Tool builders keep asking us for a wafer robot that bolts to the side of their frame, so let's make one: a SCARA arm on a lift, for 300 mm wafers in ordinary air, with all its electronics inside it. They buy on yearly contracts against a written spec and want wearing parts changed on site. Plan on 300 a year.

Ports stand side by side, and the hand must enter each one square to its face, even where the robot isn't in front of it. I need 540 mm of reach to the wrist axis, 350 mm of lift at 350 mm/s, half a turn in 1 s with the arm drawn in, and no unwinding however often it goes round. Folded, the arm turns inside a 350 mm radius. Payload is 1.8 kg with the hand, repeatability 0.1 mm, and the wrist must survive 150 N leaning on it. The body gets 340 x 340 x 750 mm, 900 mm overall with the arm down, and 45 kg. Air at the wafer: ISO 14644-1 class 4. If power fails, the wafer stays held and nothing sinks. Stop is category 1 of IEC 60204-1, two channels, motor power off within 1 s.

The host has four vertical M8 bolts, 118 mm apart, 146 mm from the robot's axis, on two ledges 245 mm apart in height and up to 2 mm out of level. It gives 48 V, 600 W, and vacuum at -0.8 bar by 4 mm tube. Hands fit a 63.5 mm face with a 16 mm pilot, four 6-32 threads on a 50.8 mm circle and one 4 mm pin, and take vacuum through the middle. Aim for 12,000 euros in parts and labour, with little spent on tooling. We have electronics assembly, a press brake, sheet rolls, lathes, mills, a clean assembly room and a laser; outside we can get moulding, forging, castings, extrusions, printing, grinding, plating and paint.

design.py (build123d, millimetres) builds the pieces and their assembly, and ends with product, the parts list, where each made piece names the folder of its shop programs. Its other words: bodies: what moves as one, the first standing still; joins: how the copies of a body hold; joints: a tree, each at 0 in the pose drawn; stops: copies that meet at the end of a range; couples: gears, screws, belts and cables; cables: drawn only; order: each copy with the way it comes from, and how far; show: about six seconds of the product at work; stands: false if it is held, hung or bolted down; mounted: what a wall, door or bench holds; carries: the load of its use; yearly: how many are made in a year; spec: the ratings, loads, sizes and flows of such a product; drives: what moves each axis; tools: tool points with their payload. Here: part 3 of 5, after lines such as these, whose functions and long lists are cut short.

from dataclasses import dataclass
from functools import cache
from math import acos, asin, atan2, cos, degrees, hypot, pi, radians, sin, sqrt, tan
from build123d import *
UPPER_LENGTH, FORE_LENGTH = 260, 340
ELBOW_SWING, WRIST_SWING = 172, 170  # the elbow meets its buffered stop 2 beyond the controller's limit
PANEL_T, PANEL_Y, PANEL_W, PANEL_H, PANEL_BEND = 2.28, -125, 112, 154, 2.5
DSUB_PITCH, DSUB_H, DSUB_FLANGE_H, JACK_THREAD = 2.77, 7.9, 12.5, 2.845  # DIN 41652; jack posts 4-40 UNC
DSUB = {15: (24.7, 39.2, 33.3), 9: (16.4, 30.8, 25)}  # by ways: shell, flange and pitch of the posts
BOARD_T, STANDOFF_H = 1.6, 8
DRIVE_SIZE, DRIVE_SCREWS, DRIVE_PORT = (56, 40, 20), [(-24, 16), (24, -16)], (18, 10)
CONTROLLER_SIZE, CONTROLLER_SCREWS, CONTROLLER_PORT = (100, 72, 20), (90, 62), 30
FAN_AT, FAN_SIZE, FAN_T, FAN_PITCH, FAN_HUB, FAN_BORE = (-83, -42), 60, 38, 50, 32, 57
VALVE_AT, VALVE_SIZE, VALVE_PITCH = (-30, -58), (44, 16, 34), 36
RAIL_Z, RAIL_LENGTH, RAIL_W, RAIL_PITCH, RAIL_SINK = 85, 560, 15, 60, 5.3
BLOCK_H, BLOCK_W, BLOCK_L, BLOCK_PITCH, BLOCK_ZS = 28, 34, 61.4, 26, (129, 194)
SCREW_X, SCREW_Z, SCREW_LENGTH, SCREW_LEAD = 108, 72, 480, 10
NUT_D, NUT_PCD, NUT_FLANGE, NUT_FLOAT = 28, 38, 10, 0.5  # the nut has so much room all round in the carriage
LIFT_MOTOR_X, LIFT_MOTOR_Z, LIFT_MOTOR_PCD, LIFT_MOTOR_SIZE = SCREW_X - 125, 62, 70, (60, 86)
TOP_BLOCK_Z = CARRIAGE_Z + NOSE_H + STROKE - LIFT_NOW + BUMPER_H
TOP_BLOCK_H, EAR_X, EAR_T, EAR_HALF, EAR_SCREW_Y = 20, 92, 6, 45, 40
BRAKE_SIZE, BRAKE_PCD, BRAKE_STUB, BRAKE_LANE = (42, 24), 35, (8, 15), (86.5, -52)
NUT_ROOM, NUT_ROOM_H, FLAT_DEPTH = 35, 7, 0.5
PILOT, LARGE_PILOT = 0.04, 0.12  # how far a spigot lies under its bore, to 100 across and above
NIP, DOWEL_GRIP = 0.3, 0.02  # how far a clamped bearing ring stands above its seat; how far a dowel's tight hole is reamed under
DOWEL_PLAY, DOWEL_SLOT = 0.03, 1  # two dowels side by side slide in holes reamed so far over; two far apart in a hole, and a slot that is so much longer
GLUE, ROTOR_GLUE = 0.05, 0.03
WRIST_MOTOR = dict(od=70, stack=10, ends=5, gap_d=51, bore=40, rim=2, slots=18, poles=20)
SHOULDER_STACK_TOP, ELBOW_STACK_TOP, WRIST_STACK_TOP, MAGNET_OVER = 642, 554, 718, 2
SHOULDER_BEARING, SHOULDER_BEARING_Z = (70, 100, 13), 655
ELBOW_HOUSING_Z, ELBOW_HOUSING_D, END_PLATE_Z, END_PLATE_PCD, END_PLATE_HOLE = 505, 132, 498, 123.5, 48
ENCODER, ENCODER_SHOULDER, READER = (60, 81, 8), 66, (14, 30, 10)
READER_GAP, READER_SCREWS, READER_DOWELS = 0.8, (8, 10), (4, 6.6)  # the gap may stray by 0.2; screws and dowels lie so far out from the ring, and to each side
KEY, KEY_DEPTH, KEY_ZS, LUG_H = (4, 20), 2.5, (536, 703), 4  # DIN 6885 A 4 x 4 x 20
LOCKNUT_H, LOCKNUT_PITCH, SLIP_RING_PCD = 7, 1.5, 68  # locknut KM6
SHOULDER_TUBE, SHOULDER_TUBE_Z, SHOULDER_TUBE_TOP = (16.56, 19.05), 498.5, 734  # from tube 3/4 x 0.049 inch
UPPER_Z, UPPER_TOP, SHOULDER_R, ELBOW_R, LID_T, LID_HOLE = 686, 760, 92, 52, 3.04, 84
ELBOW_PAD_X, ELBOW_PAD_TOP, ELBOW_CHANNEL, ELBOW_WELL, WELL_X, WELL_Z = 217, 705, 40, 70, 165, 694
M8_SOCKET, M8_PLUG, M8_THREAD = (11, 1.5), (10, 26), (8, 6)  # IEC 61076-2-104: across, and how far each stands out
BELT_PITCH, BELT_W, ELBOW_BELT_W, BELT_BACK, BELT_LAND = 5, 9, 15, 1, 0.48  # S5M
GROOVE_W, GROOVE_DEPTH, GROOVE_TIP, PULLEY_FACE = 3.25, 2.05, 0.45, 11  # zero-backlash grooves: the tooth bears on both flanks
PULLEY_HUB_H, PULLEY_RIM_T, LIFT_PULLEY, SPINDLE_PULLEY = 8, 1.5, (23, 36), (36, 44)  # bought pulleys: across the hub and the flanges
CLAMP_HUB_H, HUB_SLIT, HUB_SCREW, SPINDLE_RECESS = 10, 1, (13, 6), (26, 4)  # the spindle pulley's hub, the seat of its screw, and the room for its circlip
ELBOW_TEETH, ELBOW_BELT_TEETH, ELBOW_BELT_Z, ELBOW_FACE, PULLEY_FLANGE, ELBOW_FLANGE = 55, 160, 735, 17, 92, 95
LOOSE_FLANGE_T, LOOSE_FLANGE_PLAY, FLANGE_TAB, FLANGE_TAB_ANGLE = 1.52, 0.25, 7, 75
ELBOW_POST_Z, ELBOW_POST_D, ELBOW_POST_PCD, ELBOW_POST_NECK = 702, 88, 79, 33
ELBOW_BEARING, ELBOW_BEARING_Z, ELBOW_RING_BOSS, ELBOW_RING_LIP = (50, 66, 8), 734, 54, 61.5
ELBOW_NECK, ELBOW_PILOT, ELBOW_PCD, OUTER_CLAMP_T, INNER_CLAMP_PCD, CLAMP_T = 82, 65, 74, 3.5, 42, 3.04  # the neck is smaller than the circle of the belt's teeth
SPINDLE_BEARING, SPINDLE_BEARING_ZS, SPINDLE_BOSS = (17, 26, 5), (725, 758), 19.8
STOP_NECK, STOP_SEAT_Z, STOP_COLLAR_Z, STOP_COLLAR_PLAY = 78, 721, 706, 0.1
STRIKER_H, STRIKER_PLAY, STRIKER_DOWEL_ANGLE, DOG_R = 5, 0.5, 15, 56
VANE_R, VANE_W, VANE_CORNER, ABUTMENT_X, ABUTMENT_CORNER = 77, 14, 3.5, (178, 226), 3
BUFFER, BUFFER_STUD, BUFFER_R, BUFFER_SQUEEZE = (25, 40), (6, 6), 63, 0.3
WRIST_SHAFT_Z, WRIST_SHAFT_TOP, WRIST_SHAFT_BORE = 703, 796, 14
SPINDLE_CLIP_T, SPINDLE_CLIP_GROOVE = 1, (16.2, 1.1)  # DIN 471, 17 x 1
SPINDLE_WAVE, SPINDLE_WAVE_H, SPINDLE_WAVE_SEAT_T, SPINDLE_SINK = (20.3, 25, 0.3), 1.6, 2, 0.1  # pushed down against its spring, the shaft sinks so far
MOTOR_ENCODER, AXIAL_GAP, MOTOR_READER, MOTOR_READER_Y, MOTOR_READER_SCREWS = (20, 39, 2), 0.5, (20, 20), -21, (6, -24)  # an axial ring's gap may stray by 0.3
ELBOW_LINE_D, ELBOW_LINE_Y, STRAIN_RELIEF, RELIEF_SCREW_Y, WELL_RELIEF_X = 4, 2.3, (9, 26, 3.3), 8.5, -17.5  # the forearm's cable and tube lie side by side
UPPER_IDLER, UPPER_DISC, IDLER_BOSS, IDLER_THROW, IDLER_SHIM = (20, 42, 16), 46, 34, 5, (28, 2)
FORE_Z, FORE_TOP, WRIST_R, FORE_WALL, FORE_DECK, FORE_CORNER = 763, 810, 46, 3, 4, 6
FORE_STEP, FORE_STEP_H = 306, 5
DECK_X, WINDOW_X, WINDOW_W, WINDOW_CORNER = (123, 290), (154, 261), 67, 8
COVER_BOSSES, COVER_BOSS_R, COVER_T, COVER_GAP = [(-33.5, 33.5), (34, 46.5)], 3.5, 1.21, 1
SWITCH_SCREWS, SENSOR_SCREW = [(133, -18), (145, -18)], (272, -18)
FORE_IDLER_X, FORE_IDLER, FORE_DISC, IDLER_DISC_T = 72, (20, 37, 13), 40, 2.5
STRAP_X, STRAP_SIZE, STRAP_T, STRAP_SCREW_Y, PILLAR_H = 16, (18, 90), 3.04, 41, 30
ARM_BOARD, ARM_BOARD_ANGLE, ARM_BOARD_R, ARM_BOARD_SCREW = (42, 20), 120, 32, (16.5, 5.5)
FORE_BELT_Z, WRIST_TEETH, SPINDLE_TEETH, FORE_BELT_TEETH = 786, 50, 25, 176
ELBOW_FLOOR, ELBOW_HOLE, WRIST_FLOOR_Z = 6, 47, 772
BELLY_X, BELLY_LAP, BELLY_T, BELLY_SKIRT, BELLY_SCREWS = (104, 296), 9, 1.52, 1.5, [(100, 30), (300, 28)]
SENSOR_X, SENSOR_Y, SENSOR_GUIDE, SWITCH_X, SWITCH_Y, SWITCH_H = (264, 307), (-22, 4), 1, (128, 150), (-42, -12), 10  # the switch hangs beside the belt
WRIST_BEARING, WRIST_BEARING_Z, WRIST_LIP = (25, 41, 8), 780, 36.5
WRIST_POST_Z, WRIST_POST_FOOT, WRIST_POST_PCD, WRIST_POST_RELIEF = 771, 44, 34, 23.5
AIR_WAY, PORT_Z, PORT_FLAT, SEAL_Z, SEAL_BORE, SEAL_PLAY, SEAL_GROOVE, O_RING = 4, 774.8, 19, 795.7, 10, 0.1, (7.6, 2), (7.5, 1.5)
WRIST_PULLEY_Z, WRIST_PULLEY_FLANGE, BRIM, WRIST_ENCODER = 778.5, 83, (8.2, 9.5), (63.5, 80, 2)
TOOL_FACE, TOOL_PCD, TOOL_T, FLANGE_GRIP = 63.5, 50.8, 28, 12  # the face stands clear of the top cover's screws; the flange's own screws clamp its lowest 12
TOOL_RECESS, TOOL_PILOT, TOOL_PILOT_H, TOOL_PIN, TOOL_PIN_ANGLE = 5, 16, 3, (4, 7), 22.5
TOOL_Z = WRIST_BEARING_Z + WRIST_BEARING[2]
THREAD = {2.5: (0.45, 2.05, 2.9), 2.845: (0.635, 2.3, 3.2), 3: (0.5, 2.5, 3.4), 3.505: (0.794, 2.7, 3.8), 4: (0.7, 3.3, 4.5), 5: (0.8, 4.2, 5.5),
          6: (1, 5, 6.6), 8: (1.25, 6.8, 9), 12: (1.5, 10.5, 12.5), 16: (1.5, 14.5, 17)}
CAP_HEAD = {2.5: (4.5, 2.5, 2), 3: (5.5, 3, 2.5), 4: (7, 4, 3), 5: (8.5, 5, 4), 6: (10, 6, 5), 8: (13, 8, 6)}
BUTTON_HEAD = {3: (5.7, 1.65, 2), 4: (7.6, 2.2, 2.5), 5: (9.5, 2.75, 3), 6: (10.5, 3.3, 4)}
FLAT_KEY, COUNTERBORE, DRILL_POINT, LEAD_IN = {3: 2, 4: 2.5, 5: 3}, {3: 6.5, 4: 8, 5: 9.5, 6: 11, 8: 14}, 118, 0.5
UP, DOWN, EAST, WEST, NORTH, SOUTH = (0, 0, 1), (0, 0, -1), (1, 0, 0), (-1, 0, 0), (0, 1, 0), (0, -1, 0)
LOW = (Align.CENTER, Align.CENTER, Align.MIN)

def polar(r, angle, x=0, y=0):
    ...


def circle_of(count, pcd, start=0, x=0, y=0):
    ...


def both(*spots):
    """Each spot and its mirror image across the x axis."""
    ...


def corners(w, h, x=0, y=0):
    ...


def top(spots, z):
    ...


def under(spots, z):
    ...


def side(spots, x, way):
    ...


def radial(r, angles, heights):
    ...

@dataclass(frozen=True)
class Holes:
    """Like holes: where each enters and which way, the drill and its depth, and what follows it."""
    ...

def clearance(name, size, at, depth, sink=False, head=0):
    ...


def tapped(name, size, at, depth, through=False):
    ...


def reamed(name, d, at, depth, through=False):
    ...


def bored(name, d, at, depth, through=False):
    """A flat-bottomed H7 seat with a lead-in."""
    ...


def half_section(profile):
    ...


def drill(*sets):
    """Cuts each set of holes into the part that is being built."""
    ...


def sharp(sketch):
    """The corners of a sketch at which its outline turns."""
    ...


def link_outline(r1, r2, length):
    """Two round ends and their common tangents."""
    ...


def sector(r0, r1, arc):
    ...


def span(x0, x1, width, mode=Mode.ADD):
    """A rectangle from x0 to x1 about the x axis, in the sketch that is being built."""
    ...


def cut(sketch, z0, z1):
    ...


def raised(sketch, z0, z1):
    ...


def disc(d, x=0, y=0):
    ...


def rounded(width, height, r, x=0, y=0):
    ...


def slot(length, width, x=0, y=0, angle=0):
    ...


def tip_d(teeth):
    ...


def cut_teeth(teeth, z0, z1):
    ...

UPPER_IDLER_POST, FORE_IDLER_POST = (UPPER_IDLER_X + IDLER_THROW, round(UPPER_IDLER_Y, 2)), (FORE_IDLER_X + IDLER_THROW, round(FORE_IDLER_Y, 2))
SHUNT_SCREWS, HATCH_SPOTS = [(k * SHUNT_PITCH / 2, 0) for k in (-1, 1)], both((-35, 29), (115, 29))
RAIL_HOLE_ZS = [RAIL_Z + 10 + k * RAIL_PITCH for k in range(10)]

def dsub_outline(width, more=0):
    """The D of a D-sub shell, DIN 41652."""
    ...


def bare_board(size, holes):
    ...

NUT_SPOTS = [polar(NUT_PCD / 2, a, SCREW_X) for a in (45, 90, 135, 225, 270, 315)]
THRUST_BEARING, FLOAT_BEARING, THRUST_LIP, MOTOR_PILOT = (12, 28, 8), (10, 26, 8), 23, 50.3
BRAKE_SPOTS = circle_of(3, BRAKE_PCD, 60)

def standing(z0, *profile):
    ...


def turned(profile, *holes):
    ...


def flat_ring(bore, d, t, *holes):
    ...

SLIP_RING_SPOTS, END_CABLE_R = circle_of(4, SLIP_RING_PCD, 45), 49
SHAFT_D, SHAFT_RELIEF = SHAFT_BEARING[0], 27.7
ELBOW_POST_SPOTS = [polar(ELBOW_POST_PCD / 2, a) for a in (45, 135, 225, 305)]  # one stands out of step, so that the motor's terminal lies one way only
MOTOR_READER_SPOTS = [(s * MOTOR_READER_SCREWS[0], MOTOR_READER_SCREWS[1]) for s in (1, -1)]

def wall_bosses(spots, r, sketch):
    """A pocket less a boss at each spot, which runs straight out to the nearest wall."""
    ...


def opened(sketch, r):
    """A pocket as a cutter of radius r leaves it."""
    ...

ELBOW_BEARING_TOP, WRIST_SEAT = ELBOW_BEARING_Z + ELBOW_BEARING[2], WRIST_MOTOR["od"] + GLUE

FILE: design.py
OUTER_CLAMP_Z = ELBOW_BEARING_Z - OUTER_CLAMP_T
POST_SHOULDER_Z = OUTER_CLAMP_Z - STRIKER_PLAY
ELBOW_POST = standing(ELBOW_POST_Z, (WRIST_SEAT, ELBOW_POST_Z, 0.5), (ELBOW_POST_D - PILOT, ELBOW_POST_Z, 0.5), (ELBOW_POST_D - PILOT, STOP_SEAT_Z, 0.5), (STOP_NECK, STOP_SEAT_Z),
                      (STOP_NECK, POST_SHOULDER_Z, 1), (ELBOW_RING_BOSS, POST_SHOULDER_Z), (ELBOW_RING_BOSS, ELBOW_BEARING_Z),
                      (ELBOW_BEARING[0], ELBOW_BEARING_Z), (ELBOW_BEARING[0], ELBOW_BEARING_TOP - NIP, 0.5), (ELBOW_POST_NECK, ELBOW_BEARING_TOP - NIP), (ELBOW_POST_NECK, FORE_Z, 0.5), (SPINDLE_BEARING[1], FORE_Z, 0.3),
                      (SPINDLE_BEARING[1], SPINDLE_BEARING_ZS[1]), (23, SPINDLE_BEARING_ZS[1]), (23, SPINDLE_BEARING_ZS[0] + SPINDLE_BEARING[2]), (SPINDLE_BEARING[1], SPINDLE_BEARING_ZS[0] + SPINDLE_BEARING[2]),
                      (SPINDLE_BEARING[1], SPINDLE_BEARING_ZS[0], 0.3), (67.5, SPINDLE_BEARING_ZS[0], 2), (67.5, WRIST_STACK_TOP), (WRIST_SEAT, WRIST_STACK_TOP))
INNER_CLAMP_SPOTS, OUTER_CLAMP_SPOTS = circle_of(8, INNER_CLAMP_PCD), circle_of(6, ELBOW_PCD, 30)
POST_FOOT_HOLES = tapped("upper link screws", 4, under(ELBOW_POST_SPOTS, 0), 10.5)
POST_CLAMP_HOLES = tapped("clamp ring screws", 3, top(INNER_CLAMP_SPOTS, ELBOW_BEARING_TOP - NIP - ELBOW_POST_Z), 6.5)


def make_elbow_post():
    return turned(ELBOW_POST, POST_FOOT_HOLES, POST_CLAMP_HOLES)


# The elbow's stop: a striker under the pulley meets the dog of a collar, which is greased and turns on the post against one of two buffers.
STOP_HALF, STOP_BORE = (180 - ELBOW_SWING) / 2, STOP_NECK + 2 * STRIKER_PLAY  # half the angle that striker and dog each take up
STOP_COLLAR_H = POST_SHOULDER_Z - STRIKER_H - STOP_COLLAR_Z
STOP_COLLAR_SEAT = bored("elbow post", ELBOW_POST_D + STOP_COLLAR_PLAY, under([(0, 0)], 0), STOP_SEAT_Z - STOP_COLLAR_Z)
BUFFER_SEATS = [((-BUFFER_R, s * VANE_W / 2, STOP_COLLAR_H / 2), (0, -s, 0)) for s in (1, -1)]
BUFFER_HOLE = tapped("buffers", BUFFER_STUD[0], BUFFER_SEATS[:1], VANE_W, True)


def stop_collar_outline():
    with BuildSketch() as outline:
        Circle(ELBOW_FLANGE / 2)
        span(-VANE_R, 0, VANE_W)
        fillet([v for v in sharp(outline.sketch_local) if v.X > 1 - VANE_R], VANE_CORNER)
    return outline.sketch


def dog():
    return sector(STOP_BORE / 2, DOG_R, (180 - STOP_HALF, 180 + STOP_HALF))


def make_stop_collar():
    outline, lug_ = stop_collar_outline(), dog()
    with BuildPart() as part:
        raised(outline, 0, STOP_COLLAR_H)
        cut(disc(STOP_BORE), 0, STOP_COLLAR_H)
        raised(lug_, STOP_COLLAR_H, STOP_COLLAR_H + STRIKER_H)
        drill(STOP_COLLAR_SEAT, BUFFER_HOLE)
    return part.part


LOOSE_FLANGE_Z = ELBOW_BEARING_Z + ELBOW_FACE
ELBOW_PULLEY = standing(ELBOW_BEARING_Z, (ELBOW_BEARING[1], ELBOW_BEARING_Z + NIP, 0.5), (tip_d(ELBOW_TEETH), ELBOW_BEARING_Z + NIP, 0.3), (tip_d(ELBOW_TEETH), LOOSE_FLANGE_Z, 0.3),
                        (ELBOW_NECK, LOOSE_FLANGE_Z), (ELBOW_NECK, FORE_Z, 0.5), (ELBOW_PILOT - PILOT, FORE_Z), (ELBOW_PILOT - PILOT, FORE_Z + 1.8, 0.3),
                        (ELBOW_RING_LIP, FORE_Z + 1.8), (ELBOW_RING_LIP, ELBOW_BEARING_TOP), (ELBOW_BEARING[1], ELBOW_BEARING_TOP))
FOREARM_SPOTS, FOREARM_DOWEL = circle_of(6, ELBOW_PCD), [polar(ELBOW_PCD / 2, -90)]
LOOSE_FLANGE_SPOTS, STRIKER_DOWELS = circle_of(3, ELBOW_PCD, FLANGE_TAB_ANGLE), both(polar(ELBOW_PCD / 2, STRIKER_DOWEL_ANGLE))
PULLEY_CLAMP_HOLES = tapped("clamp ring screws", 3, under(OUTER_CLAMP_SPOTS, NIP), 8)
PULLEY_FOREARM_HOLES = tapped("forearm screws", 4, top(FOREARM_SPOTS, FORE_Z - ELBOW_BEARING_Z), 11.5)
PULLEY_FLANGE_HOLES = tapped("flange screws", 3, top(LOOSE_FLANGE_SPOTS, ELBOW_FACE), 6)
PULLEY_DOWEL_HOLE = reamed("forearm dowel", 4 - DOWEL_GRIP, top(FOREARM_DOWEL, FORE_Z - ELBOW_BEARING_Z), 7)
PULLEY_STRIKER_HOLES = reamed("striker dowels", 4 - DOWEL_GRIP, under(STRIKER_DOWELS, NIP), 9.5)


def flange_tabs(play=0):
    """From each screw of the loose flange out past the pulley's neck."""
    return [slot(2 * FLANGE_TAB - 1 + 2 * play, FLANGE_TAB + 2 * play, *polar((ELBOW_PCD + FLANGE_TAB - 1) / 2, a), a) for a in (degrees(atan2(y, x)) for x, y in LOOSE_FLANGE_SPOTS)]


def make_elbow_pulley():  # the belt slips down over its neck
    with BuildPart() as part:
        revolve(half_section(ELBOW_PULLEY), Axis.Z)
        cut_teeth(ELBOW_TEETH, 0, ELBOW_FACE)
        for notch in flange_tabs(LOOSE_FLANGE_PLAY):
            cut(notch, ELBOW_FACE, FORE_Z - ELBOW_BEARING_Z)
        drill(PULLEY_CLAMP_HOLES, PULLEY_FOREARM_HOLES, PULLEY_FLANGE_HOLES, PULLEY_DOWEL_HOLE, PULLEY_STRIKER_HOLES)
    return part.part


LOOSE_FLANGE_HOLES = clearance("screws", 3, top(LOOSE_FLANGE_SPOTS, LOOSE_FLANGE_T), LOOSE_FLANGE_T)


def make_elbow_flange():  # it goes on after the belt, runs 1 from the link's wall, and covers the belt where the lid ends
    tabs = flange_tabs()
    with BuildPart() as part:
        with BuildSketch():
            Circle(ELBOW_FLANGE / 2)
            Circle(ELBOW_NECK / 2 + LOOSE_FLANGE_PLAY, mode=Mode.SUBTRACT)
            add(tabs)
        extrude(amount=LOOSE_FLANGE_T)
        drill(LOOSE_FLANGE_HOLES)
    return part.part


OUTER_CLAMP_HOLES = clearance("screws", 3, under(OUTER_CLAMP_SPOTS, 0), OUTER_CLAMP_T, sink=True)
OUTER_CLAMP_DOWELS = reamed("striker dowels", 4 + DOWEL_PLAY, under(STRIKER_DOWELS, 0), OUTER_CLAMP_T, True)
INNER_CLAMP_HOLES = clearance("screws", 3, top(INNER_CLAMP_SPOTS, CLAMP_T), CLAMP_T)


def striker():
    return sector(STOP_BORE / 2, ELBOW_FLANGE / 2, (-STOP_HALF, STOP_HALF))


def make_outer_clamp_ring():  # it is the elbow pulley's lower flange too, and carries the striker
    lug_ = striker()
    with BuildPart() as part:
        with BuildSketch():
            Circle(ELBOW_FLANGE / 2)
            Circle(ELBOW_RING_LIP / 2, mode=Mode.SUBTRACT)
        extrude(amount=OUTER_CLAMP_T)
        raised(lug_, -STRIKER_H, 0)
        drill(OUTER_CLAMP_HOLES, OUTER_CLAMP_DOWELS)
    return part.part


def make_inner_clamp_ring():
    return flat_ring(ELBOW_POST_NECK + 0.5, ELBOW_RING_BOSS, CLAMP_T, INNER_CLAMP_HOLES)


FORE_TEETH_Z = FORE_BELT_Z - 1
FORE_TEETH_TOP = FORE_TEETH_Z + PULLEY_FACE
SPINDLE_CLIP_Z = FORE_TEETH_TOP + PULLEY_RIM_T - SPINDLE_RECESS[1]
SPINDLE_D, SPINDLE_GROOVE_ZS = SPINDLE_BEARING[0] - 0.01, (SPINDLE_CLIP_Z + SPINDLE_CLIP_T - SPINDLE_CLIP_GROOVE[1], SPINDLE_CLIP_Z + SPINDLE_CLIP_T)
WRIST_SHAFT = standing(WRIST_SHAFT_Z, (WRIST_SHAFT_BORE, WRIST_SHAFT_Z, 0.5), (MOTOR_ENCODER[0] - ROTOR_GLUE, WRIST_SHAFT_Z, 0.3), (MOTOR_ENCODER[0] - ROTOR_GLUE, WRIST_SHAFT_Z + MOTOR_ENCODER[2]),
                       (WRIST_MOTOR["bore"] - ROTOR_GLUE, WRIST_SHAFT_Z + MOTOR_ENCODER[2], 0.5), (WRIST_MOTOR["bore"] - ROTOR_GLUE, WRIST_STACK_TOP + MAGNET_OVER), (43, WRIST_STACK_TOP + MAGNET_OVER),
                       (43, SPINDLE_BEARING_ZS[0] - 2.5), (SPINDLE_BOSS, SPINDLE_BEARING_ZS[0] - 2.5), (SPINDLE_BOSS, SPINDLE_BEARING_ZS[0]), (SPINDLE_D, SPINDLE_BEARING_ZS[0]),
                       (SPINDLE_D, SPINDLE_GROOVE_ZS[0]), *[(SPINDLE_CLIP_GROOVE[0], z) for z in SPINDLE_GROOVE_ZS], (SPINDLE_D, SPINDLE_GROOVE_ZS[1]),
                       (SPINDLE_D, WRIST_SHAFT_TOP, 0.3), (WRIST_SHAFT_BORE, WRIST_SHAFT_TOP, 0.4))


def make_wrist_shaft():  # it hangs by its circlip on the pulley, under which a wave spring preloads both bearings
    return turned(WRIST_SHAFT)


# ==== Forearm and wrist

SPINDLE_PULLEY_Z = FORE_BELT_Z + BELT_W / 2
SPINDLE_HUB_Z = FORE_TEETH_Z - PULLEY_RIM_T - CLAMP_HUB_H
SPINDLE_WAVE_Z = SPINDLE_HUB_Z - SPINDLE_WAVE_H

SPINDLE_SPACER = standing(FORE_Z, (SPINDLE_BEARING[0] + 0.1, FORE_Z, 0.2), (SPINDLE_BOSS, FORE_Z, 0.2), (SPINDLE_BOSS, SPINDLE_WAVE_Z - SPINDLE_WAVE_SEAT_T), (SPINDLE_WAVE[1], SPINDLE_WAVE_Z - SPINDLE_WAVE_SEAT_T, 0.2),
                          (SPINDLE_WAVE[1], SPINDLE_WAVE_Z, 0.2), (SPINDLE_BOSS, SPINDLE_WAVE_Z), (SPINDLE_BOSS, SPINDLE_HUB_Z - SPINDLE_SINK, 0.2), (SPINDLE_BEARING[0] + 0.1, SPINDLE_HUB_Z - SPINDLE_SINK, 0.2))


def make_spindle_spacer():  # it stands on the upper spindle bearing and seats the wave spring; its nose stops the pulley before the encoder ring nears its reader
    return turned(SPINDLE_SPACER)


FORE_IDLER_Z = FORE_BELT_Z + (BELT_W - FORE_IDLER[2]) / 2
FORE_H, WRIST_FLOOR, FORE_IDLER_TOP, BELLY_REBATE = FORE_TOP - FORE_Z, WRIST_FLOOR_Z - FORE_Z, FORE_IDLER_Z - IDLER_SHIM[1] - FORE_Z, BELLY_T + 0.08
ARM_BOARD_PLACE = Rot(0, 0, ARM_BOARD_ANGLE - 90) * Pos(0, ARM_BOARD_R, 0)
ARM_BOARD_SPOTS = [(s * ARM_BOARD_SCREW[0], ARM_BOARD_SCREW[1]) for s in (1, -1)]
PILLAR_SPOTS = both((STRAP_X, STRAP_SCREW_Y)) + [tuple((ARM_BOARD_PLACE * Pos(x, y)).position)[:2] for x, y in ARM_BOARD_SPOTS]
WRIST_POST_SPOTS = circle_of(3, WRIST_POST_PCD)
FORE_PULLEY_HOLES = clearance("elbow pulley screws", 4, top(FOREARM_SPOTS, ELBOW_FLOOR), ELBOW_FLOOR, sink=True)
FORE_DOWEL_HOLE = reamed("elbow pulley dowel", 4, under(FOREARM_DOWEL, 0), ELBOW_FLOOR, True)
FORE_PILLAR_HOLES = tapped("pillars", 3, under(PILLAR_SPOTS, 0), ELBOW_FLOOR, True)
FORE_IDLER_HOLE = tapped("idler screw", 5, top([FORE_IDLER_POST], FORE_IDLER_TOP), 12)
FORE_COVER_HOLES = tapped("screws of the top cover", 2.5, top(both(*COVER_BOSSES), FORE_H), 6)
FORE_DECK_TAPS = tapped("screws of the top cover", 2.5, top(both((DECK_X[1] - 5, 40)), FORE_H), FORE_DECK, True)
FORE_DECK_HOLES = clearance("switch and reader screws", 3, top([*SWITCH_SCREWS, SENSOR_SCREW], FORE_H), FORE_DECK, sink=True)
FORE_BELLY_HOLES = [tapped("belly cover screws", 3, under(both(spot), BELLY_REBATE), floor - BELLY_REBATE, True) for spot, floor in zip(BELLY_SCREWS, (ELBOW_FLOOR, WRIST_FLOOR))]
FORE_WRIST_HOLES = clearance("wrist post screws", 3, under([(FORE_LENGTH + x, y) for x, y in WRIST_POST_SPOTS], FORE_STEP_H), WRIST_POST_Z - FORE_Z - FORE_STEP_H, sink=True)
ELBOW_PULLEY_SEAT = bored("elbow pulley", ELBOW_PILOT, under([(0, 0)], 0), 2)
WRIST_POST_SEAT = bored("wrist post", WRIST_POST_FOOT, top([(FORE_LENGTH, 0)], WRIST_FLOOR), WRIST_FLOOR_Z - WRIST_POST_Z)


def fore_outline(inset=0):
    return link_outline(ELBOW_R - inset, WRIST_R - inset, FORE_LENGTH)


def fore_room(x0, x1, inset=FORE_WALL, corner=FORE_CORNER):
    """The inside of the forearm between two cross lines."""
    outline = fore_outline(inset)
    with BuildSketch() as room:
        add(outline)
        span(x0, x1, 4 * ELBOW_R, Mode.INTERSECT)
        fillet(sharp(room.sketch_local), corner)
    return room.sketch


def elbow_pocket():
    return opened(wall_bosses(both(*COVER_BOSSES), COVER_BOSS_R, fore_room(-2 * ELBOW_R, DECK_X[0], corner=FORE_CORNER + 0.5)), FORE_CORNER)


def wrist_pocket():
    return fore_room(DECK_X[1], 2 * FORE_LENGTH)


def deck_window():
    with BuildSketch() as window:
        span(*WINDOW_X, WINDOW_W)
        fillet(window.vertices(), WINDOW_CORNER)
    return window.sketch


def reader_guide():
    """The groove under the deck in which the wrist's reader slides to its place, and which keeps it square."""
    with BuildSketch() as guide:
        with Locations((BELLY_X[1], sum(SENSOR_Y) / 2)):
            Rectangle(BELLY_X[1] - WINDOW_X[1] + 7, SENSOR_Y[1] - SENSOR_Y[0] + 0.1, align=(Align.MAX, Align.CENTER))
    return guide.sketch


def belly_outline(play=0):
    return fore_room(BELLY_X[0] - BELLY_LAP + play, BELLY_X[1] + BELLY_LAP - play, BELLY_SKIRT + play, FORE_CORNER - play)


def make_forearm():
    with BuildPart() as part:
        raised(fore_outline(), 0, FORE_H)
        with Locations((FORE_STEP, 0, 0)):
            Box(100, 100, FORE_STEP_H, align=(Align.MIN, Align.CENTER, Align.MIN), mode=Mode.SUBTRACT)
        cut(elbow_pocket(), ELBOW_FLOOR, FORE_H)
        cut(wrist_pocket(), WRIST_FLOOR, FORE_H)
        cut(deck_window(), FORE_H - FORE_DECK, FORE_H)
        cut(fore_room(*BELLY_X), 0, FORE_H - FORE_DECK)
        cut(belly_outline(), 0, BELLY_REBATE)
        cut(reader_guide(), FORE_H - FORE_DECK, FORE_H - FORE_DECK + SENSOR_GUIDE)
        raised(disc(IDLER_BOSS, *FORE_IDLER_POST), ELBOW_FLOOR, FORE_IDLER_TOP)
        cut(disc(ELBOW_HOLE), 0, ELBOW_FLOOR)
        drill(ELBOW_PULLEY_SEAT, WRIST_POST_SEAT)
        drill(FORE_PULLEY_HOLES, FORE_DOWEL_HOLE, FORE_PILLAR_HOLES, FORE_IDLER_HOLE, FORE_COVER_HOLES, FORE_DECK_TAPS, FORE_DECK_HOLES, *FORE_BELLY_HOLES, FORE_WRIST_HOLES)
    return part.part


TOP_COVER_HOLES = clearance("screws", 2.5, top(both(*COVER_BOSSES, (DECK_X[1] - 5, 40)), COVER_T), COVER_T)


def make_top_cover():  # it closes the forearm, but for a gap round the wrist flange
    with BuildPart() as part:
        raised(fore_outline(), 0, COVER_T)
        cut(disc(TOOL_FACE + 2 * COVER_GAP, FORE_LENGTH), 0, COVER_T)
        drill(TOP_COVER_HOLES)
    return part.part


BELLY_HOLES = clearance("screws", 3, under(both(*BELLY_SCREWS), 0), BELLY_T)


def make_belly_cover():
    with BuildPart() as part:
        raised(belly_outline(0.2), 0, BELLY_T)
        drill(BELLY_HOLES)
    return part.part


STRAP_HOLES = clearance("screws", 3, top(both((0, STRAP_SCREW_Y)), STRAP_T), STRAP_T)
STRAP_RELIEF_HOLES = tapped("strain relief screws", 3, top(both((0, RELIEF_SCREW_Y)), STRAP_T), STRAP_T, True)


def strap_outline():
    return rounded(*STRAP_SIZE, 2)


def make_cable_strap():
    with BuildPart() as part:
        raised(strap_outline(), 0, STRAP_T)
        drill(STRAP_HOLES, STRAP_RELIEF_HOLES)
    return part.part


ARM_BOARD_HOLES = [(x, y, 3.2) for x, y in ARM_BOARD_SPOTS]


def make_forearm_board():
    return bare_board(ARM_BOARD, ARM_BOARD_HOLES)


WRIST_FOOT_TOP, WRIST_THREAD_TOP, WRIST_POST_TOP, SEAL_SPIGOT = WRIST_PULLEY_Z - 0.7, TOOL_Z + 4.5, SEAL_Z + 2.3, SEAL_BORE - SEAL_PLAY
SEAL_GROOVE_ZS = [SEAL_Z + s * SEAL_GROOVE[1] / 2 for s in (-1, 1)]
WRIST_POST = standing(WRIST_POST_Z, (0, WRIST_POST_Z), (WRIST_POST_FOOT - PILOT, WRIST_POST_Z, 0.3), (WRIST_POST_FOOT - PILOT, WRIST_FOOT_TOP, 0.5), (30, WRIST_FOOT_TOP), (30, WRIST_BEARING_Z), (WRIST_BEARING[0], WRIST_BEARING_Z),
                      (WRIST_BEARING[0], TOOL_Z - 1), (WRIST_POST_RELIEF, TOOL_Z - 1), (WRIST_POST_RELIEF, TOOL_Z + 0.5), (WRIST_BEARING[0], TOOL_Z + 0.5), (WRIST_BEARING[0], WRIST_THREAD_TOP, 0.7),
                      (SEAL_SPIGOT, WRIST_THREAD_TOP), (SEAL_SPIGOT, SEAL_GROOVE_ZS[0]), (SEAL_GROOVE[0], SEAL_GROOVE_ZS[0]), (SEAL_GROOVE[0], SEAL_GROOVE_ZS[1]), (SEAL_SPIGOT, SEAL_GROOVE_ZS[1]),
                      (SEAL_SPIGOT, WRIST_POST_TOP, 0.3), (0, WRIST_POST_TOP))
WRIST_POST_HOLES = tapped("forearm screws", 3, under(WRIST_POST_SPOTS, 0), WRIST_FOOT_TOP - WRIST_POST_Z, True)
POST_AIR_WAY = Holes("vacuum way", top([(0, 0)], WRIST_POST_TOP - WRIST_POST_Z), AIR_WAY, WRIST_POST_TOP - PORT_Z + 1, False)
POST_PORT = Holes("vacuum port", side([(0, PORT_Z - WRIST_POST_Z)], -PORT_FLAT, EAST), THREAD[3][1], PORT_FLAT, False, 3, 4.5)


def port_flat():
    with BuildSketch() as flat:
        span(-PORT_FLAT - 16, -PORT_FLAT, WRIST_POST_FOOT)
    return flat.sketch


def make_wrist_post():  # the vacuum comes in at its foot and leaves at its tip, which seals in the flange
    with BuildPart() as part:
        revolve(half_section(WRIST_POST), Axis.Z)
        cut(port_flat(), 0, WRIST_FOOT_TOP - WRIST_POST_Z)
        drill(WRIST_POST_HOLES, POST_AIR_WAY, POST_PORT)
    return part.part


WRIST_PULLEY = standing(WRIST_PULLEY_Z, (WRIST_LIP, WRIST_PULLEY_Z), (64, WRIST_PULLEY_Z, 1), (64, FORE_TEETH_Z - 1.5), (WRIST_PULLEY_FLANGE, FORE_TEETH_Z - 1.5), (WRIST_PULLEY_FLANGE, FORE_TEETH_Z, 0.5), (tip_d(WRIST_TEETH), FORE_TEETH_Z),
                        (tip_d(WRIST_TEETH), FORE_TEETH_TOP, 0.3), (TOOL_FACE, FORE_TEETH_TOP, 0.5), (TOOL_FACE, TOOL_Z - NIP), (WRIST_BEARING[1], TOOL_Z - NIP, 0.3), (WRIST_BEARING[1], WRIST_BEARING_Z), (WRIST_LIP, WRIST_BEARING_Z))
FLANGE_SPOTS = circle_of(4, TOOL_PCD, 45)
WRIST_PULLEY_HOLES = tapped("flange screws", 3, top(FLANGE_SPOTS, TOOL_Z - NIP - WRIST_PULLEY_Z), TOOL_Z - NIP - WRIST_PULLEY_Z, True)


def make_wrist_pulley():
    with BuildPart() as part:
        revolve(half_section(WRIST_PULLEY), Axis.Z)
        cut_teeth(WRIST_TEETH, FORE_TEETH_Z - WRIST_PULLEY_Z, FORE_TEETH_TOP - WRIST_PULLEY_Z)
        drill(WRIST_PULLEY_HOLES)
    return part.part


WRIST_FLANGE = [(WRIST_LIP, 0), (TOOL_FACE - PILOT, 0, 0.3), (TOOL_FACE - PILOT, BRIM[0]), (WRIST_PULLEY_FLANGE, BRIM[0], 0.5), (WRIST_PULLEY_FLANGE, BRIM[1]), (TOOL_FACE - PILOT, BRIM[1]),
                (TOOL_FACE - PILOT, TOOL_T, 0.3), (TOOL_PILOT - PILOT, TOOL_T), (TOOL_PILOT - PILOT, TOOL_T + TOOL_PILOT_H, 0.5),
                (SEAL_BORE, TOOL_T + TOOL_PILOT_H), (SEAL_BORE, TOOL_RECESS, 0.7), (WRIST_LIP, TOOL_RECESS)]
FLANGE_HOLES = clearance("pulley screws", 3, top(FLANGE_SPOTS, TOOL_T), TOOL_T, head=TOOL_T - FLANGE_GRIP)
TOOL_HOLES = tapped("hand screws, 6-32 UNC", 3.505, top(circle_of(4, TOOL_PCD), TOOL_T), 7)
TOOL_PIN_HOLE = reamed("locating pin of the hand", TOOL_PIN[0], top([polar(TOOL_PCD / 2, TOOL_PIN_ANGLE)], TOOL_T), TOOL_PIN[1])


def make_wrist_flange():  # the hand centres on its pilot, takes the vacuum from it, and is clocked by one pin; the brim is the pulley's upper flange, and carries the encoder ring
    return turned(WRIST_FLANGE, FLANGE_HOLES, TOOL_HOLES, TOOL_PIN_HOLE)


# ==== Bought parts

def hexagon(across, z0, z1, mode=Mode.ADD):
    with BuildSketch(Plane.XY.offset(z0)) as flats:
        RegularPolygon(across / 2, 6, major_radius=False)
    extrude(flats.sketch, z1 - z0, mode=mode)


def block(size, x=0, y=0, z=0, mode=Mode.ADD):
    with Locations((x, y, z)):
        Box(*size, align=LOW, mode=mode)


def blind(d, depth, at):
    """Tapped holes of a bought unit, at their major diameter."""
    for mouth, way in at:
        add(Solid.make_cylinder(d / 2, depth, Plane(mouth, z_dir=way)), mode=Mode.SUBTRACT)


def threads(d, depth, at, male=False, pitch=0):
    return [{"male": male, "d": d, "pitch": pitch or THREAD[d][0], "from": list(mouth), "to": list(Vector(mouth) + Vector(way) * depth)} for mouth, way in at]


@cache
def screw(standard, d, length):
    tip = [(0, -length), (d, -length, min(0.12 * d, 0.6))]
    with BuildPart() as part:
        if standard == "ISO4762":
            head, high, key = CAP_HEAD[d]
            revolve(half_section([*tip, (d, 0), (head, 0), (head, high, 0.1 * d), (0, high)]), Axis.Z)
        elif standard == "ISO7380":
            head, high, key = BUTTON_HEAD[d]
            revolve(half_section([*tip, (d, 0), (0, 0)]), Axis.Z)
            with BuildSketch(Plane.XZ) as dome:
                with BuildLine():
                    Polyline((0.2 * head, high), (0, high), (0, 0), (head / 2, 0), (head / 2, 0.15 * high))
                    ThreePointArc((head / 2, 0.15 * high), (0.38 * head, 0.68 * high), (0.2 * head, high))
                make_face()
            revolve(dome.sketch, Axis.Z)
        elif standard == "ISO10642":
            high, key = 0, FLAT_KEY[d]
            revolve(half_section([*tip, (d, -0.62 * d), (2.24 * d, 0), (0, 0)]), Axis.Z)
        else:  # ISO 4026 set screw
            high, key = 0, d / 2
            revolve(half_section([*tip, (d, 0), (0, 0)]), Axis.Z)
        hexagon(key, high - (0.36 if standard == "ISO7380" else 0.5) * d, high, Mode.SUBTRACT)
    return part.part


def dowel(d, length):
    return turned([(0, 0), (d, 0, d / 10), (d, length, d / 10), (0, length)])


def hex_nut(d, across, high):
    with BuildPart() as part:
        revolve(half_section([(d, 0), (1.16 * across, 0, high / 7), (1.16 * across, high, high / 7), (d, high)]), Axis.Z)
        hexagon(across, 0, high, Mode.INTERSECT)
    return part.part


THRUST_NUT_H = 8


def make_thrust_nut():
    with BuildPart() as part:
        hexagon(19, 0, THRUST_NUT_H - 1.5)
        raised(disc(17), 0, THRUST_NUT_H)
        cut(disc(THRUST_BEARING[0]), 0, THRUST_NUT_H)
    return part.part


def make_shim():  # DIN 988
    return turned([(FORE_IDLER[0], 0), (IDLER_SHIM[0], 0), (IDLER_SHIM[0], IDLER_SHIM[1]), (FORE_IDLER[0], IDLER_SHIM[1])])


def make_locknut():  # KM6
    with BuildPart() as part:
        revolve(half_section([(SHAFT_D, 0), (38, 0), (45, 2), (45, LOCKNUT_H), (SHAFT_D, LOCKNUT_H)]), Axis.Z)
        with PolarLocations(22.5, 4):
            Box(4, 5, LOCKNUT_H, align=LOW, mode=Mode.SUBTRACT)
    return part.part


def wave_spring(size, fitted, waves):
    (bore, d, t), low, high = size, -0.1, fitted + 0.1 - size[2]
    steps = [(360 / waves * (k + a / 90), z) for k in range(waves) for a, z in ((0, low), (10, low), (27.5, (low + high) / 2), (45, high), (55, high), (72.5, (low + high) / 2))]
    rims = [[Vector(*polar(r / 2, a), z + h) for r, h in ((bore, 0), (d, 0), (d, t), (bore, t))] for a, z in steps]
    facets = [corners_ for a, b in zip(rims, [*rims[1:], rims[0]]) for k in range(4) for corners_ in ((a[k - 1], a[k], b[k]), (a[k - 1], b[k], b[k - 1]))]
    with BuildPart() as part:
        add(Solid(Shell([Face(Wire.make_polygon(facet)) for facet in facets])).fix())
    return part.part


def make_key():
    with BuildPart() as part:
        raised(slot(KEY[1], KEY[0]), 0, KEY[0])
    return part.part


def make_circlip():  # DIN 471, 10 x 1
    with BuildPart() as part:
        with BuildSketch():
            with Locations((0, 0.35)):
                Circle(6.25)
            with Locations((-2.7, -5.6), (2.7, -5.6)):
                RectangleRounded(3, 4.4, 0.8)
            with Locations((-2.7, -6.3), (2.7, -6.3)):
                Circle(0.75, mode=Mode.SUBTRACT)
            Circle(4.8, mode=Mode.SUBTRACT)
            Rectangle(2.4, 10, align=(Align.CENTER, Align.MAX), mode=Mode.SUBTRACT)
        extrude(amount=1)
    return part.part


def make_spindle_circlip():  # DIN 471, 17 x 1
    inner, lug_, back, gap, ear = SPINDLE_CLIP_GROOVE[0] / 2, 3.8, 2.3, 3.3, 3.4
    with BuildPart() as part:
        with BuildSketch():
            with Locations((0, 0.2 * back)):
                Circle(inner + 0.8 * back)
            Rectangle(gap + 2 * ear, inner + lug_ + 1, align=(Align.CENTER, Align.MAX))
            Circle(inner + lug_, mode=Mode.INTERSECT)
            with Locations(*[(s * (gap + ear) / 2, -inner - 1.5) for s in (1, -1)]):
                Circle(0.85, mode=Mode.SUBTRACT)
            Circle(inner, mode=Mode.SUBTRACT)
            Rectangle(gap, inner + lug_ + 1, align=(Align.CENTER, Align.MAX), mode=Mode.SUBTRACT)
        extrude(amount=SPINDLE_CLIP_T)
    return part.part


def make_pillar():
    with BuildPart() as part:
        hexagon(5.5, 0, PILLAR_H)
        revolve(half_section([(0, -5), (3, -5, 0.3), (3, 0), (0, 0)]), Axis.Z)
        blind(3, 6, top([(0, 0)], PILLAR_H))
    return part.part


@cache
def bearing_ring(size, outer):
    d, od, b = size
    pitch, ball = (d + od) / 4, (od - d) / 4
    r0, r1 = (pitch + 0.3 * ball, od / 2) if outer else (d / 2, pitch - 0.3 * ball)
    with BuildPart() as part:
        with BuildSketch(Plane.XZ) as section:
            with Locations(((r0 + r1) / 2, b / 2)):
                Rectangle(r1 - r0, b)
            chamfer(section.vertices(), 0.3)
            with Locations((pitch, b / 2)):
                Circle(ball / 2 + 0.03 * outer, mode=Mode.SUBTRACT if outer else Mode.ADD)
        revolve(axis=Axis.Z)
    return part.part


def roller_ring(outer):
    d, od, b = SHOULDER_BEARING
    pitch, half = 84.2, 3.5
    if outer:
        return turned([(pitch + 0.5, 0), (od, 0, 0.6), (od, b, 0.6), (pitch + 0.5, b), (pitch + 0.5, b / 2 + half - 0.2), (pitch + 2 * half + 0.1, b / 2), (pitch + 0.5, b / 2 - half + 0.2)])
    return turned([(d, 0, 0.6), (pitch - 0.5, 0), (pitch - 0.5, b / 2 - half), (pitch, b / 2 - half), (pitch + 2 * half, b / 2), (pitch, b / 2 + half), (pitch - 0.5, b / 2 + half), (pitch - 0.5, b), (d, b, 0.6)])


def rail_section(play=0):
    w, n, h = RAIL_W / 2 + play, 5.5 + play, RAIL_W
    half = [(w, -play), (w, 0.45 * h), (n, 0.58 * h), (n, 0.68 * h), (w, 0.8 * h), (w, 0.95 * h + play), (w - 0.05 * h, h + play)]
    with BuildSketch(Plane.YZ) as section:
        Polygon(*half, *[(-y, z) for y, z in half[::-1]], align=None)
    return section.sketch


RAIL_HOLES = Holes("screws", top([(z - RAIL_Z - RAIL_LENGTH / 2, 0) for z in RAIL_HOLE_ZS], RAIL_W), 4.5, RAIL_W, bore=(7.5, RAIL_SINK))
BLOCK_TAPS = top(corners(BLOCK_PITCH, BLOCK_PITCH), BLOCK_H)


def make_rail():  # size 15
    with BuildPart() as part:
        extrude(rail_section(), RAIL_LENGTH / 2, both=True)
        drill(RAIL_HOLES)
    return part.part


def make_rail_block():
    with BuildPart() as part:
        block((39.4, BLOCK_W, BLOCK_H - 4.3), z=4.3)
        block((BLOCK_L, BLOCK_W - 1, BLOCK_H - 5.5), z=4.3)  # end caps
        extrude(rail_section(0.05), BLOCK_L / 2, both=True, mode=Mode.SUBTRACT)
        blind(4, 5, BLOCK_TAPS)
    return part.part


JOURNAL_L, DRIVE_END_L, CLIP_Z = 25, 22, SCREW_LENGTH + FLOAT_BEARING[2]
STUB_Z, BRAKE_Z = CLIP_Z + 3, TOP_BLOCK_Z + TOP_BLOCK_H
NUT_HOLES = clearance("screws", 5, under([(x - SCREW_X, y) for x, y in NUT_SPOTS], -NUT_FLANGE), NUT_FLANGE)


def flats(d, z, high, angles):
    """Flats for set screws, on the shaft that is being built."""
    for a in angles:
        with Locations(Rot(0, 0, a)):
            block((2 * FLAT_DEPTH, d, high), d / 2, 0, z, Mode.SUBTRACT)


def make_ball_screw():  # 16 x 10, ends machined to order; its shoulder is z = 0
    low = -JOURNAL_L - DRIVE_END_L
    with BuildPart() as part:
        revolve(half_section([(0, low), (10, low, 0.5), (10, -JOURNAL_L), (12, -JOURNAL_L, 0.5), (12, 0), (16, 0, 0.5), (16, SCREW_LENGTH, 0.8), (10, SCREW_LENGTH), (10, CLIP_Z), (9.6, CLIP_Z),
                              (9.6, CLIP_Z + 1.1), (10, CLIP_Z + 1.1), (10, STUB_Z, 0.5), (BRAKE_STUB[0], STUB_Z), (BRAKE_STUB[0], STUB_Z + BRAKE_STUB[1], 0.5), (0, STUB_Z + BRAKE_STUB[1])]), Axis.Z)
        flats(BRAKE_STUB[0], STUB_Z + 1, BRAKE_STUB[1], (90, 270))
        flats(10, low, 10, (0, 90))
    return part.part


def make_ball_nut():  # DIN 69051 form B; the flange's seat is z = 0
    with BuildPart() as part:
        revolve(half_section([(16.4, -NUT_FLANGE), (48, -NUT_FLANGE), (48, 0), (NUT_D - 0.02, 0), (NUT_D - 0.02, 47, 0.8), (16.4, 47)]), Axis.Z)
        Box(40, 60, 120, mode=Mode.INTERSECT)
        drill(NUT_HOLES)
    return part.part


BRAKE_HOLES = clearance("screws", 3, top(BRAKE_SPOTS, BRAKE_SIZE[1]), BRAKE_SIZE[1])


def make_screw_brake():  # its seat is z = 0
    d, high = BRAKE_SIZE
    return turned([(14.1, 0), (d, 0, 0.5), (d, high, 0.5), (14.1, high), (14.1, 6.05), (28.1, 6.05), (28.1, 3.95), (14.1, 3.95)], BRAKE_HOLES)


def make_brake_disc():  # its bore has two flats
    with BuildPart() as part:
        revolve(half_section([(0, 0.5), (14, 0.5), (14, 4), (28, 4), (28, 6), (14, 6), (14, 12), (0, 12)]), Axis.Z)
        with BuildSketch():
            Circle(BRAKE_STUB[0] / 2 + 0.01)
            Rectangle(BRAKE_STUB[0] + 1, BRAKE_STUB[0] - 2 * FLAT_DEPTH + 0.02, mode=Mode.INTERSECT)
        extrude(amount=BRAKE_SIZE[1], mode=Mode.SUBTRACT)
    return part.part


def pulley_set_holes(size, bore):
    return tapped("set screws", 4, radial(size[0] / 2, (0, 90), [-PULLEY_RIM_T - (PULLEY_HUB_H + PULLEY_FACE) / 2]), (size[0] - bore) / 2 + 0.3, True)


def pulley_blank(teeth, size, bore, hub_h):
    """The middle of its teeth is z = 0, and its hub points down."""
    (hub, flange), t, half = size, PULLEY_RIM_T, PULLEY_FACE / 2
    with BuildPart() as part:
        revolve(half_section([(bore, -half - t - hub_h), (hub, -half - t - hub_h, 0.5), (hub, -half - t), (flange, -half - t), (flange, -half), (tip_d(teeth), -half),
                              (tip_d(teeth), half), (flange, half), (flange, half + t), (bore, half + t)]), Axis.Z)
        cut_teeth(teeth, -half, half)
    return part.part


def flanged_pulley(teeth, size, bore):
    blank = pulley_blank(teeth, size, bore, PULLEY_HUB_H)
    with BuildPart() as part:
        add(blank)
        drill(pulley_set_holes(size, bore))
    return part.part


HUB_FOOT, HUB_JAW_H, HUB_CHORD = SPINDLE_HUB_Z - SPINDLE_PULLEY_Z, CLAMP_HUB_H - HUB_SLIT, SPINDLE_PULLEY[0] / 2
HUB_CLAMP_HOLE = clearance("clamp screw", 3, [((HUB_SCREW[0], HUB_CHORD, HUB_FOOT + HUB_JAW_H / 2), SOUTH)], HUB_CHORD, head=HUB_CHORD - HUB_SCREW[1])
HUB_CLAMP_TAP = tapped("clamp screw", 3, [((HUB_SCREW[0], -HUB_SLIT / 2, HUB_FOOT + HUB_JAW_H / 2), SOUTH)], HUB_CHORD - 3, True)


def make_spindle_pulley():  # half of its hub is cut free and slit; one screw draws it shut on the thin shaft, and it holds 8 N m
    blank = pulley_blank(SPINDLE_TEETH, SPINDLE_PULLEY, SPINDLE_BEARING[0], CLAMP_HUB_H)
    with BuildPart() as part:
        add(blank)
        cut(disc(SPINDLE_RECESS[0]), SPINDLE_CLIP_Z - SPINDLE_PULLEY_Z, PULLEY_FACE)
        block((2 * HUB_CHORD, HUB_SLIT, CLAMP_HUB_H), HUB_CHORD, 0, HUB_FOOT, Mode.SUBTRACT)
        block((2 * HUB_CHORD, 4 * HUB_CHORD, HUB_SLIT), HUB_CHORD, 0, HUB_FOOT + HUB_JAW_H, Mode.SUBTRACT)
        drill(HUB_CLAMP_HOLE, HUB_CLAMP_TAP)
    return part.part


MOTOR_FLANGE_HOLES = Holes("screws", top(circle_of(4, LIFT_MOTOR_PCD, 45), 7), 5.5, 7)
MOTOR_PLUG, MOTOR_PLUGS = (12, 14, 14), {"power": (12, 30), "encoder": (-8, 72)}


def make_lift_motor():  # 60 flange; its face is z = 0
    side_, length = LIFT_MOTOR_SIZE
    with BuildPart() as part:
        with BuildSketch():
            RectangleRounded(side_, side_, 4)
        extrude(amount=length)
        for x, y in corners(side_, side_):  # room for the screws and their driver
            block((21, 21, length), x, y, 7, Mode.SUBTRACT)
        raised(disc(50), -3, 0)
        for x, z in MOTOR_PLUGS.values():
            block(MOTOR_PLUG, x, (side_ + MOTOR_PLUG[1]) / 2, z - MOTOR_PLUG[2] / 2)
        cut(disc(14.1), -3, 25)
        drill(MOTOR_FLANGE_HOLES)
    return part.part


def make_lift_motor_shaft():
    with BuildPart() as part:
        revolve(half_section([(0, -30), (14, -30, 0.5), (14, 24.95), (0, 24.95)]), Axis.Z)
        flats(14, -30, 24, (0, -90))
    return part.part


def stop_buffer(size, stud):
    """Its seat is z = 0."""
    return turned([(0, -stud[1]), (stud[0], -stud[1], 0.5), (stud[0], 0), (size[0], 0), (*size, 1), (0, size[1])])


TERMINAL_SIZE = (6, 10, 6)


def terminal_r(motor):
    return (motor["od"] / 2 - motor["rim"] + motor["gap_d"] / 2 + 1.3) / 2


def stator(motor):
    """The top of its stack is z = 0; the leads and Hall sensors end in a block underneath."""
    outer, inner, low, ends = motor["od"] - 2 * motor["rim"], motor["gap_d"] + 2.6, -motor["stack"], motor["ends"]
    with BuildPart() as part:
        revolve(half_section([(motor["gap_d"], low), (inner, low), (inner, low - ends, 1.5), (outer, low - ends, 1.5), (outer, low), (motor["od"], low, 0.5), (motor["od"], 0, 0.5), (outer, 0),
                              (outer, ends, 1.5), (inner, ends, 1.5), (inner, 0), (motor["gap_d"], 0)]), Axis.Z)
        with Locations((0, 0, low)):
            with PolarLocations(motor["gap_d"] / 2, motor["slots"]):
                Box(2.4, 1.2, motor["stack"], align=LOW, mode=Mode.SUBTRACT)
        high = TERMINAL_SIZE[2] * (1.5 if motor["od"] > 100 else 1)
        block((*TERMINAL_SIZE[:2], high + 1.5), -terminal_r(motor), 0, low - ends - high)
    return part.part


def rotor(motor):
    """Drawn in its stator's place; the magnets stand out at both ends."""
    r, low = motor["gap_d"] / 2 - 0.6, -motor["stack"] - MAGNET_OVER
    with BuildPart() as part:
        revolve(half_section([(motor["bore"], low, 0.5), (2 * r, low), (2 * r, MAGNET_OVER), (motor["bore"], MAGNET_OVER, 0.5)]), Axis.Z)
        with Locations((0, 0, low)):
            with PolarLocations(r, motor["poles"]):
                Box(5, 0.5, MAGNET_OVER - low, align=LOW, mode=Mode.SUBTRACT)
    return part.part


def encoder_ring(size):
    return turned([(size[0], 0, 0.5), (size[1], 0, 0.3), (size[1], size[2], 0.3), (size[0], size[2], 0.5)])


READER_DOWEL_HOLES = reamed("dowels", 3 + DOWEL_PLAY, under(both((READER_DOWELS[0] - READER_GAP, READER_DOWELS[1])), 0), 4)
READER_HOLES = Holes("screws", top(both((READER_SCREWS[0] - READER_GAP, READER_SCREWS[1])), READER[2]), 3.4, READER[2], bore=(6, 3.5))


def make_reader():  # its sensing face is x = 0
    with BuildPart() as part:
        with BuildSketch():
            RectangleRounded(*READER[:2], 1.5, align=(Align.MIN, Align.CENTER))
        extrude(amount=READER[2])
        drill(READER_HOLES, READER_DOWEL_HOLES)
    return part.part


MOTOR_READER_TAPS, MOTOR_READER_H, READER_THREAD = under(MOTOR_READER_SPOTS, 0), WRIST_SHAFT_Z - AXIAL_GAP - WELL_Z, 6


def make_motor_reader():  # it reads the ring over it, and is drawn about the elbow's axis
    with BuildPart() as part:
        raised(rounded(*MOTOR_READER, 2, 0, MOTOR_READER_Y), 0, MOTOR_READER_H)
        blind(3, READER_THREAD, MOTOR_READER_TAPS)
    return part.part


SLIP_RING_L, SLIP_RING_D, SLIP_FLANGE, SLIP_BORE = 74, 56, (78, 4), 14.4
SLIP_RING_HOLES = clearance("screws", 4, under(SLIP_RING_SPOTS, -SLIP_FLANGE[1]), SLIP_FLANGE[1])


def make_slip_ring():  # its flange's seat is z = 0
    return turned([(0, -SLIP_RING_L), (SLIP_RING_D, -SLIP_RING_L, 1), (SLIP_RING_D, -SLIP_FLANGE[1]), (SLIP_FLANGE[0], -SLIP_FLANGE[1]), (SLIP_FLANGE[0], 0), (END_PLATE_HOLE - PILOT, 0),
                   (END_PLATE_HOLE - PILOT, 2.5, 0.5), (40, 2.5), (40, 0), (24.1, 0), (24.1, -5.95), (30.1, -5.95), (30.1, -20.05), (0, -20.05)], SLIP_RING_HOLES)


def make_slip_ring_rotor():
    with BuildPart() as part:
        revolve(half_section([(0, -20), (30, -20), (30, -6), (24, -6), (24, 0.5), (SHOULDER_TUBE[0] - 0.1, 0.5), (SHOULDER_TUBE[0] - 0.1, 8, 0.5), (SLIP_BORE, 8), (SLIP_BORE, -2), (0, -2)]), Axis.Z)
        with BuildSketch(Plane((SLIP_BORE / 2 + 0.3, 0, SHOULDER_TUBE_Z - END_PLATE_Z + LUG_H / 2), z_dir=EAST)):  # the lug that the shoulder guide drives
            Circle(KEY[0] / 2 - 0.05)
        extrude(amount=2.4)
    return part.part


SOCKET_SIZE, UNIT_THREAD = (16, 10, 5), 7
DRIVE_PORTS = dict(zip(("motor", "supply", "bus", "feedback"), corners(2 * DRIVE_PORT[0], 2 * DRIVE_PORT[1])))
CONTROLLER_PORTS = {name: (k * CONTROLLER_PORT, 0) for k, name in zip((-1, 0, 1), ("bus", "network", "supply"))}


def boxed_unit(size, screws, ports):
    """Electronics in a case, on a heat plate, with keyed sockets on top."""
    with BuildPart() as part:
        with BuildSketch():
            RectangleRounded(*size[:2], 2)
        extrude(amount=size[2])
        chamfer(part.edges().group_by(Axis.Z)[-1], 0.8)
        for x, y in ports.values():
            block(SOCKET_SIZE, x, y, size[2])
            block((4, 1.5, SOCKET_SIZE[2]), x, y + SOCKET_SIZE[1] / 2, size[2])
        blind(3, UNIT_THREAD, under(screws, 0))
    return part.part


def make_servo_drive():
    return boxed_unit(DRIVE_SIZE, DRIVE_SCREWS, DRIVE_PORTS)


M8_PORTS = top([DRIVE_PORTS[name] for name in ("supply", "bus")], DRIVE_SIZE[2] + M8_SOCKET[1])


def make_wrist_drive():  # its supply and its bus come by M8 sockets
    case = boxed_unit(DRIVE_SIZE, DRIVE_SCREWS, {name: DRIVE_PORTS[name] for name in ("motor", "feedback")})
    with BuildPart() as part:
        add(case)
        for (x, y, z), _ in M8_PORTS:
            raised(disc(M8_SOCKET[0], x, y), DRIVE_SIZE[2], z)
        blind(M8_THREAD[0], M8_THREAD[1] + 1, M8_PORTS)
    return part.part


def make_line_plug():  # moulded on a lead of the slip ring; one after the other, the two pass the shoulder guide and the bridge beside the other lines
    (d, high), (thread, deep) = M8_PLUG, M8_THREAD
    return turned([(0, -deep), (thread, -deep, 0.5), (thread, 0), (d, 0, 0.4), (d, d, 0.4), (d - 1, d), (d - 1, high - 6), (6.5, high), (0, high)])


def make_shunt_regulator():
    return boxed_unit(DRIVE_SIZE, SHUNT_SCREWS, {"bus": (0, 0)})

def make_safety_relay():
    return boxed_unit(DRIVE_SIZE, SHUNT_SCREWS, {"loops": (0, 0)})


def make_controller():
    return boxed_unit(CONTROLLER_SIZE, corners(*CONTROLLER_SCREWS), CONTROLLER_PORTS)


FAN_HOLES = Holes("screws", top(corners(FAN_PITCH, FAN_PITCH), FAN_T), 4.5, FAN_T)


def make_fan():
    with BuildPart() as part:
        with BuildSketch():
            RectangleRounded(FAN_SIZE, FAN_SIZE, 4)
            Circle(FAN_BORE / 2, mode=Mode.SUBTRACT)
        extrude(amount=FAN_T)
        Cylinder(FAN_HUB / 2, FAN_T - 1, align=LOW)
        with PolarLocations((FAN_HUB + FAN_BORE) / 4, 4, 45):  # struts
            Box((FAN_BORE - FAN_HUB) / 2 + 1, 3, 4, align=LOW)
        with Locations((0, 0, 0.65 * FAN_T)):
            with PolarLocations((FAN_HUB + FAN_BORE) / 4 - 2, 7):  # blades
                Box((FAN_BORE - FAN_HUB) / 2 + 1, 16, 1, rotation=(50, 0, 0))
        drill(FAN_HOLES)
    return part.part


VALVE_TAPS, VALVE_PORTS = under([(k * VALVE_PITCH / 2, 0) for k in (-1, 1)], 0), {"out": -15, "in": -3, "coil": 14}


def make_vacuum_valve():
    with BuildPart() as part:
        block((*VALVE_SIZE[:2], VALVE_SIZE[2] - 8))
        for port in ("out", "in"):  # push-in fittings for 4 mm tube
            raised(disc(9.8, VALVE_PORTS[port]), 0, VALVE_SIZE[2])
        block((12, 10, VALVE_SIZE[2]), VALVE_PORTS["coil"])
        blind(3, UNIT_THREAD, VALVE_TAPS)
    return part.part


# The panel's sockets stand on the underside of the interface board, which is their z = 0.
PANEL_GAP = STANDOFF_H - PANEL_T


JACK_H, JACK_STUD = 4, 6.35


def jack_taps(ways):
    return top([(s * DSUB[ways][2] / 2, 0) for s in (-1, 1)], PANEL_GAP)


def dsub(ways):
    width, flange, _ = DSUB[ways]
    shell_, insert = dsub_outline(width), dsub_outline(width, -0.5)
    rows = [((k - (count - 1) / 2) * DSUB_PITCH, y) for count, y in ((ways // 2 + 1, 1.42), (ways // 2, -1.42)) for k in range(count)]
    with BuildPart() as part:
        block((flange - 0.6, 10, PANEL_GAP))
        block((flange, DSUB_FLANGE_H, 0.8), z=PANEL_GAP - 0.8)
        raised(shell_, PANEL_GAP, PANEL_GAP + 6)
        cut(insert, PANEL_GAP + 5.5, PANEL_GAP + 6)
        blind(1.1, 4, top(rows, PANEL_GAP + 5.5))
        blind(JACK_THREAD, PANEL_GAP, jack_taps(ways))
    return part.part
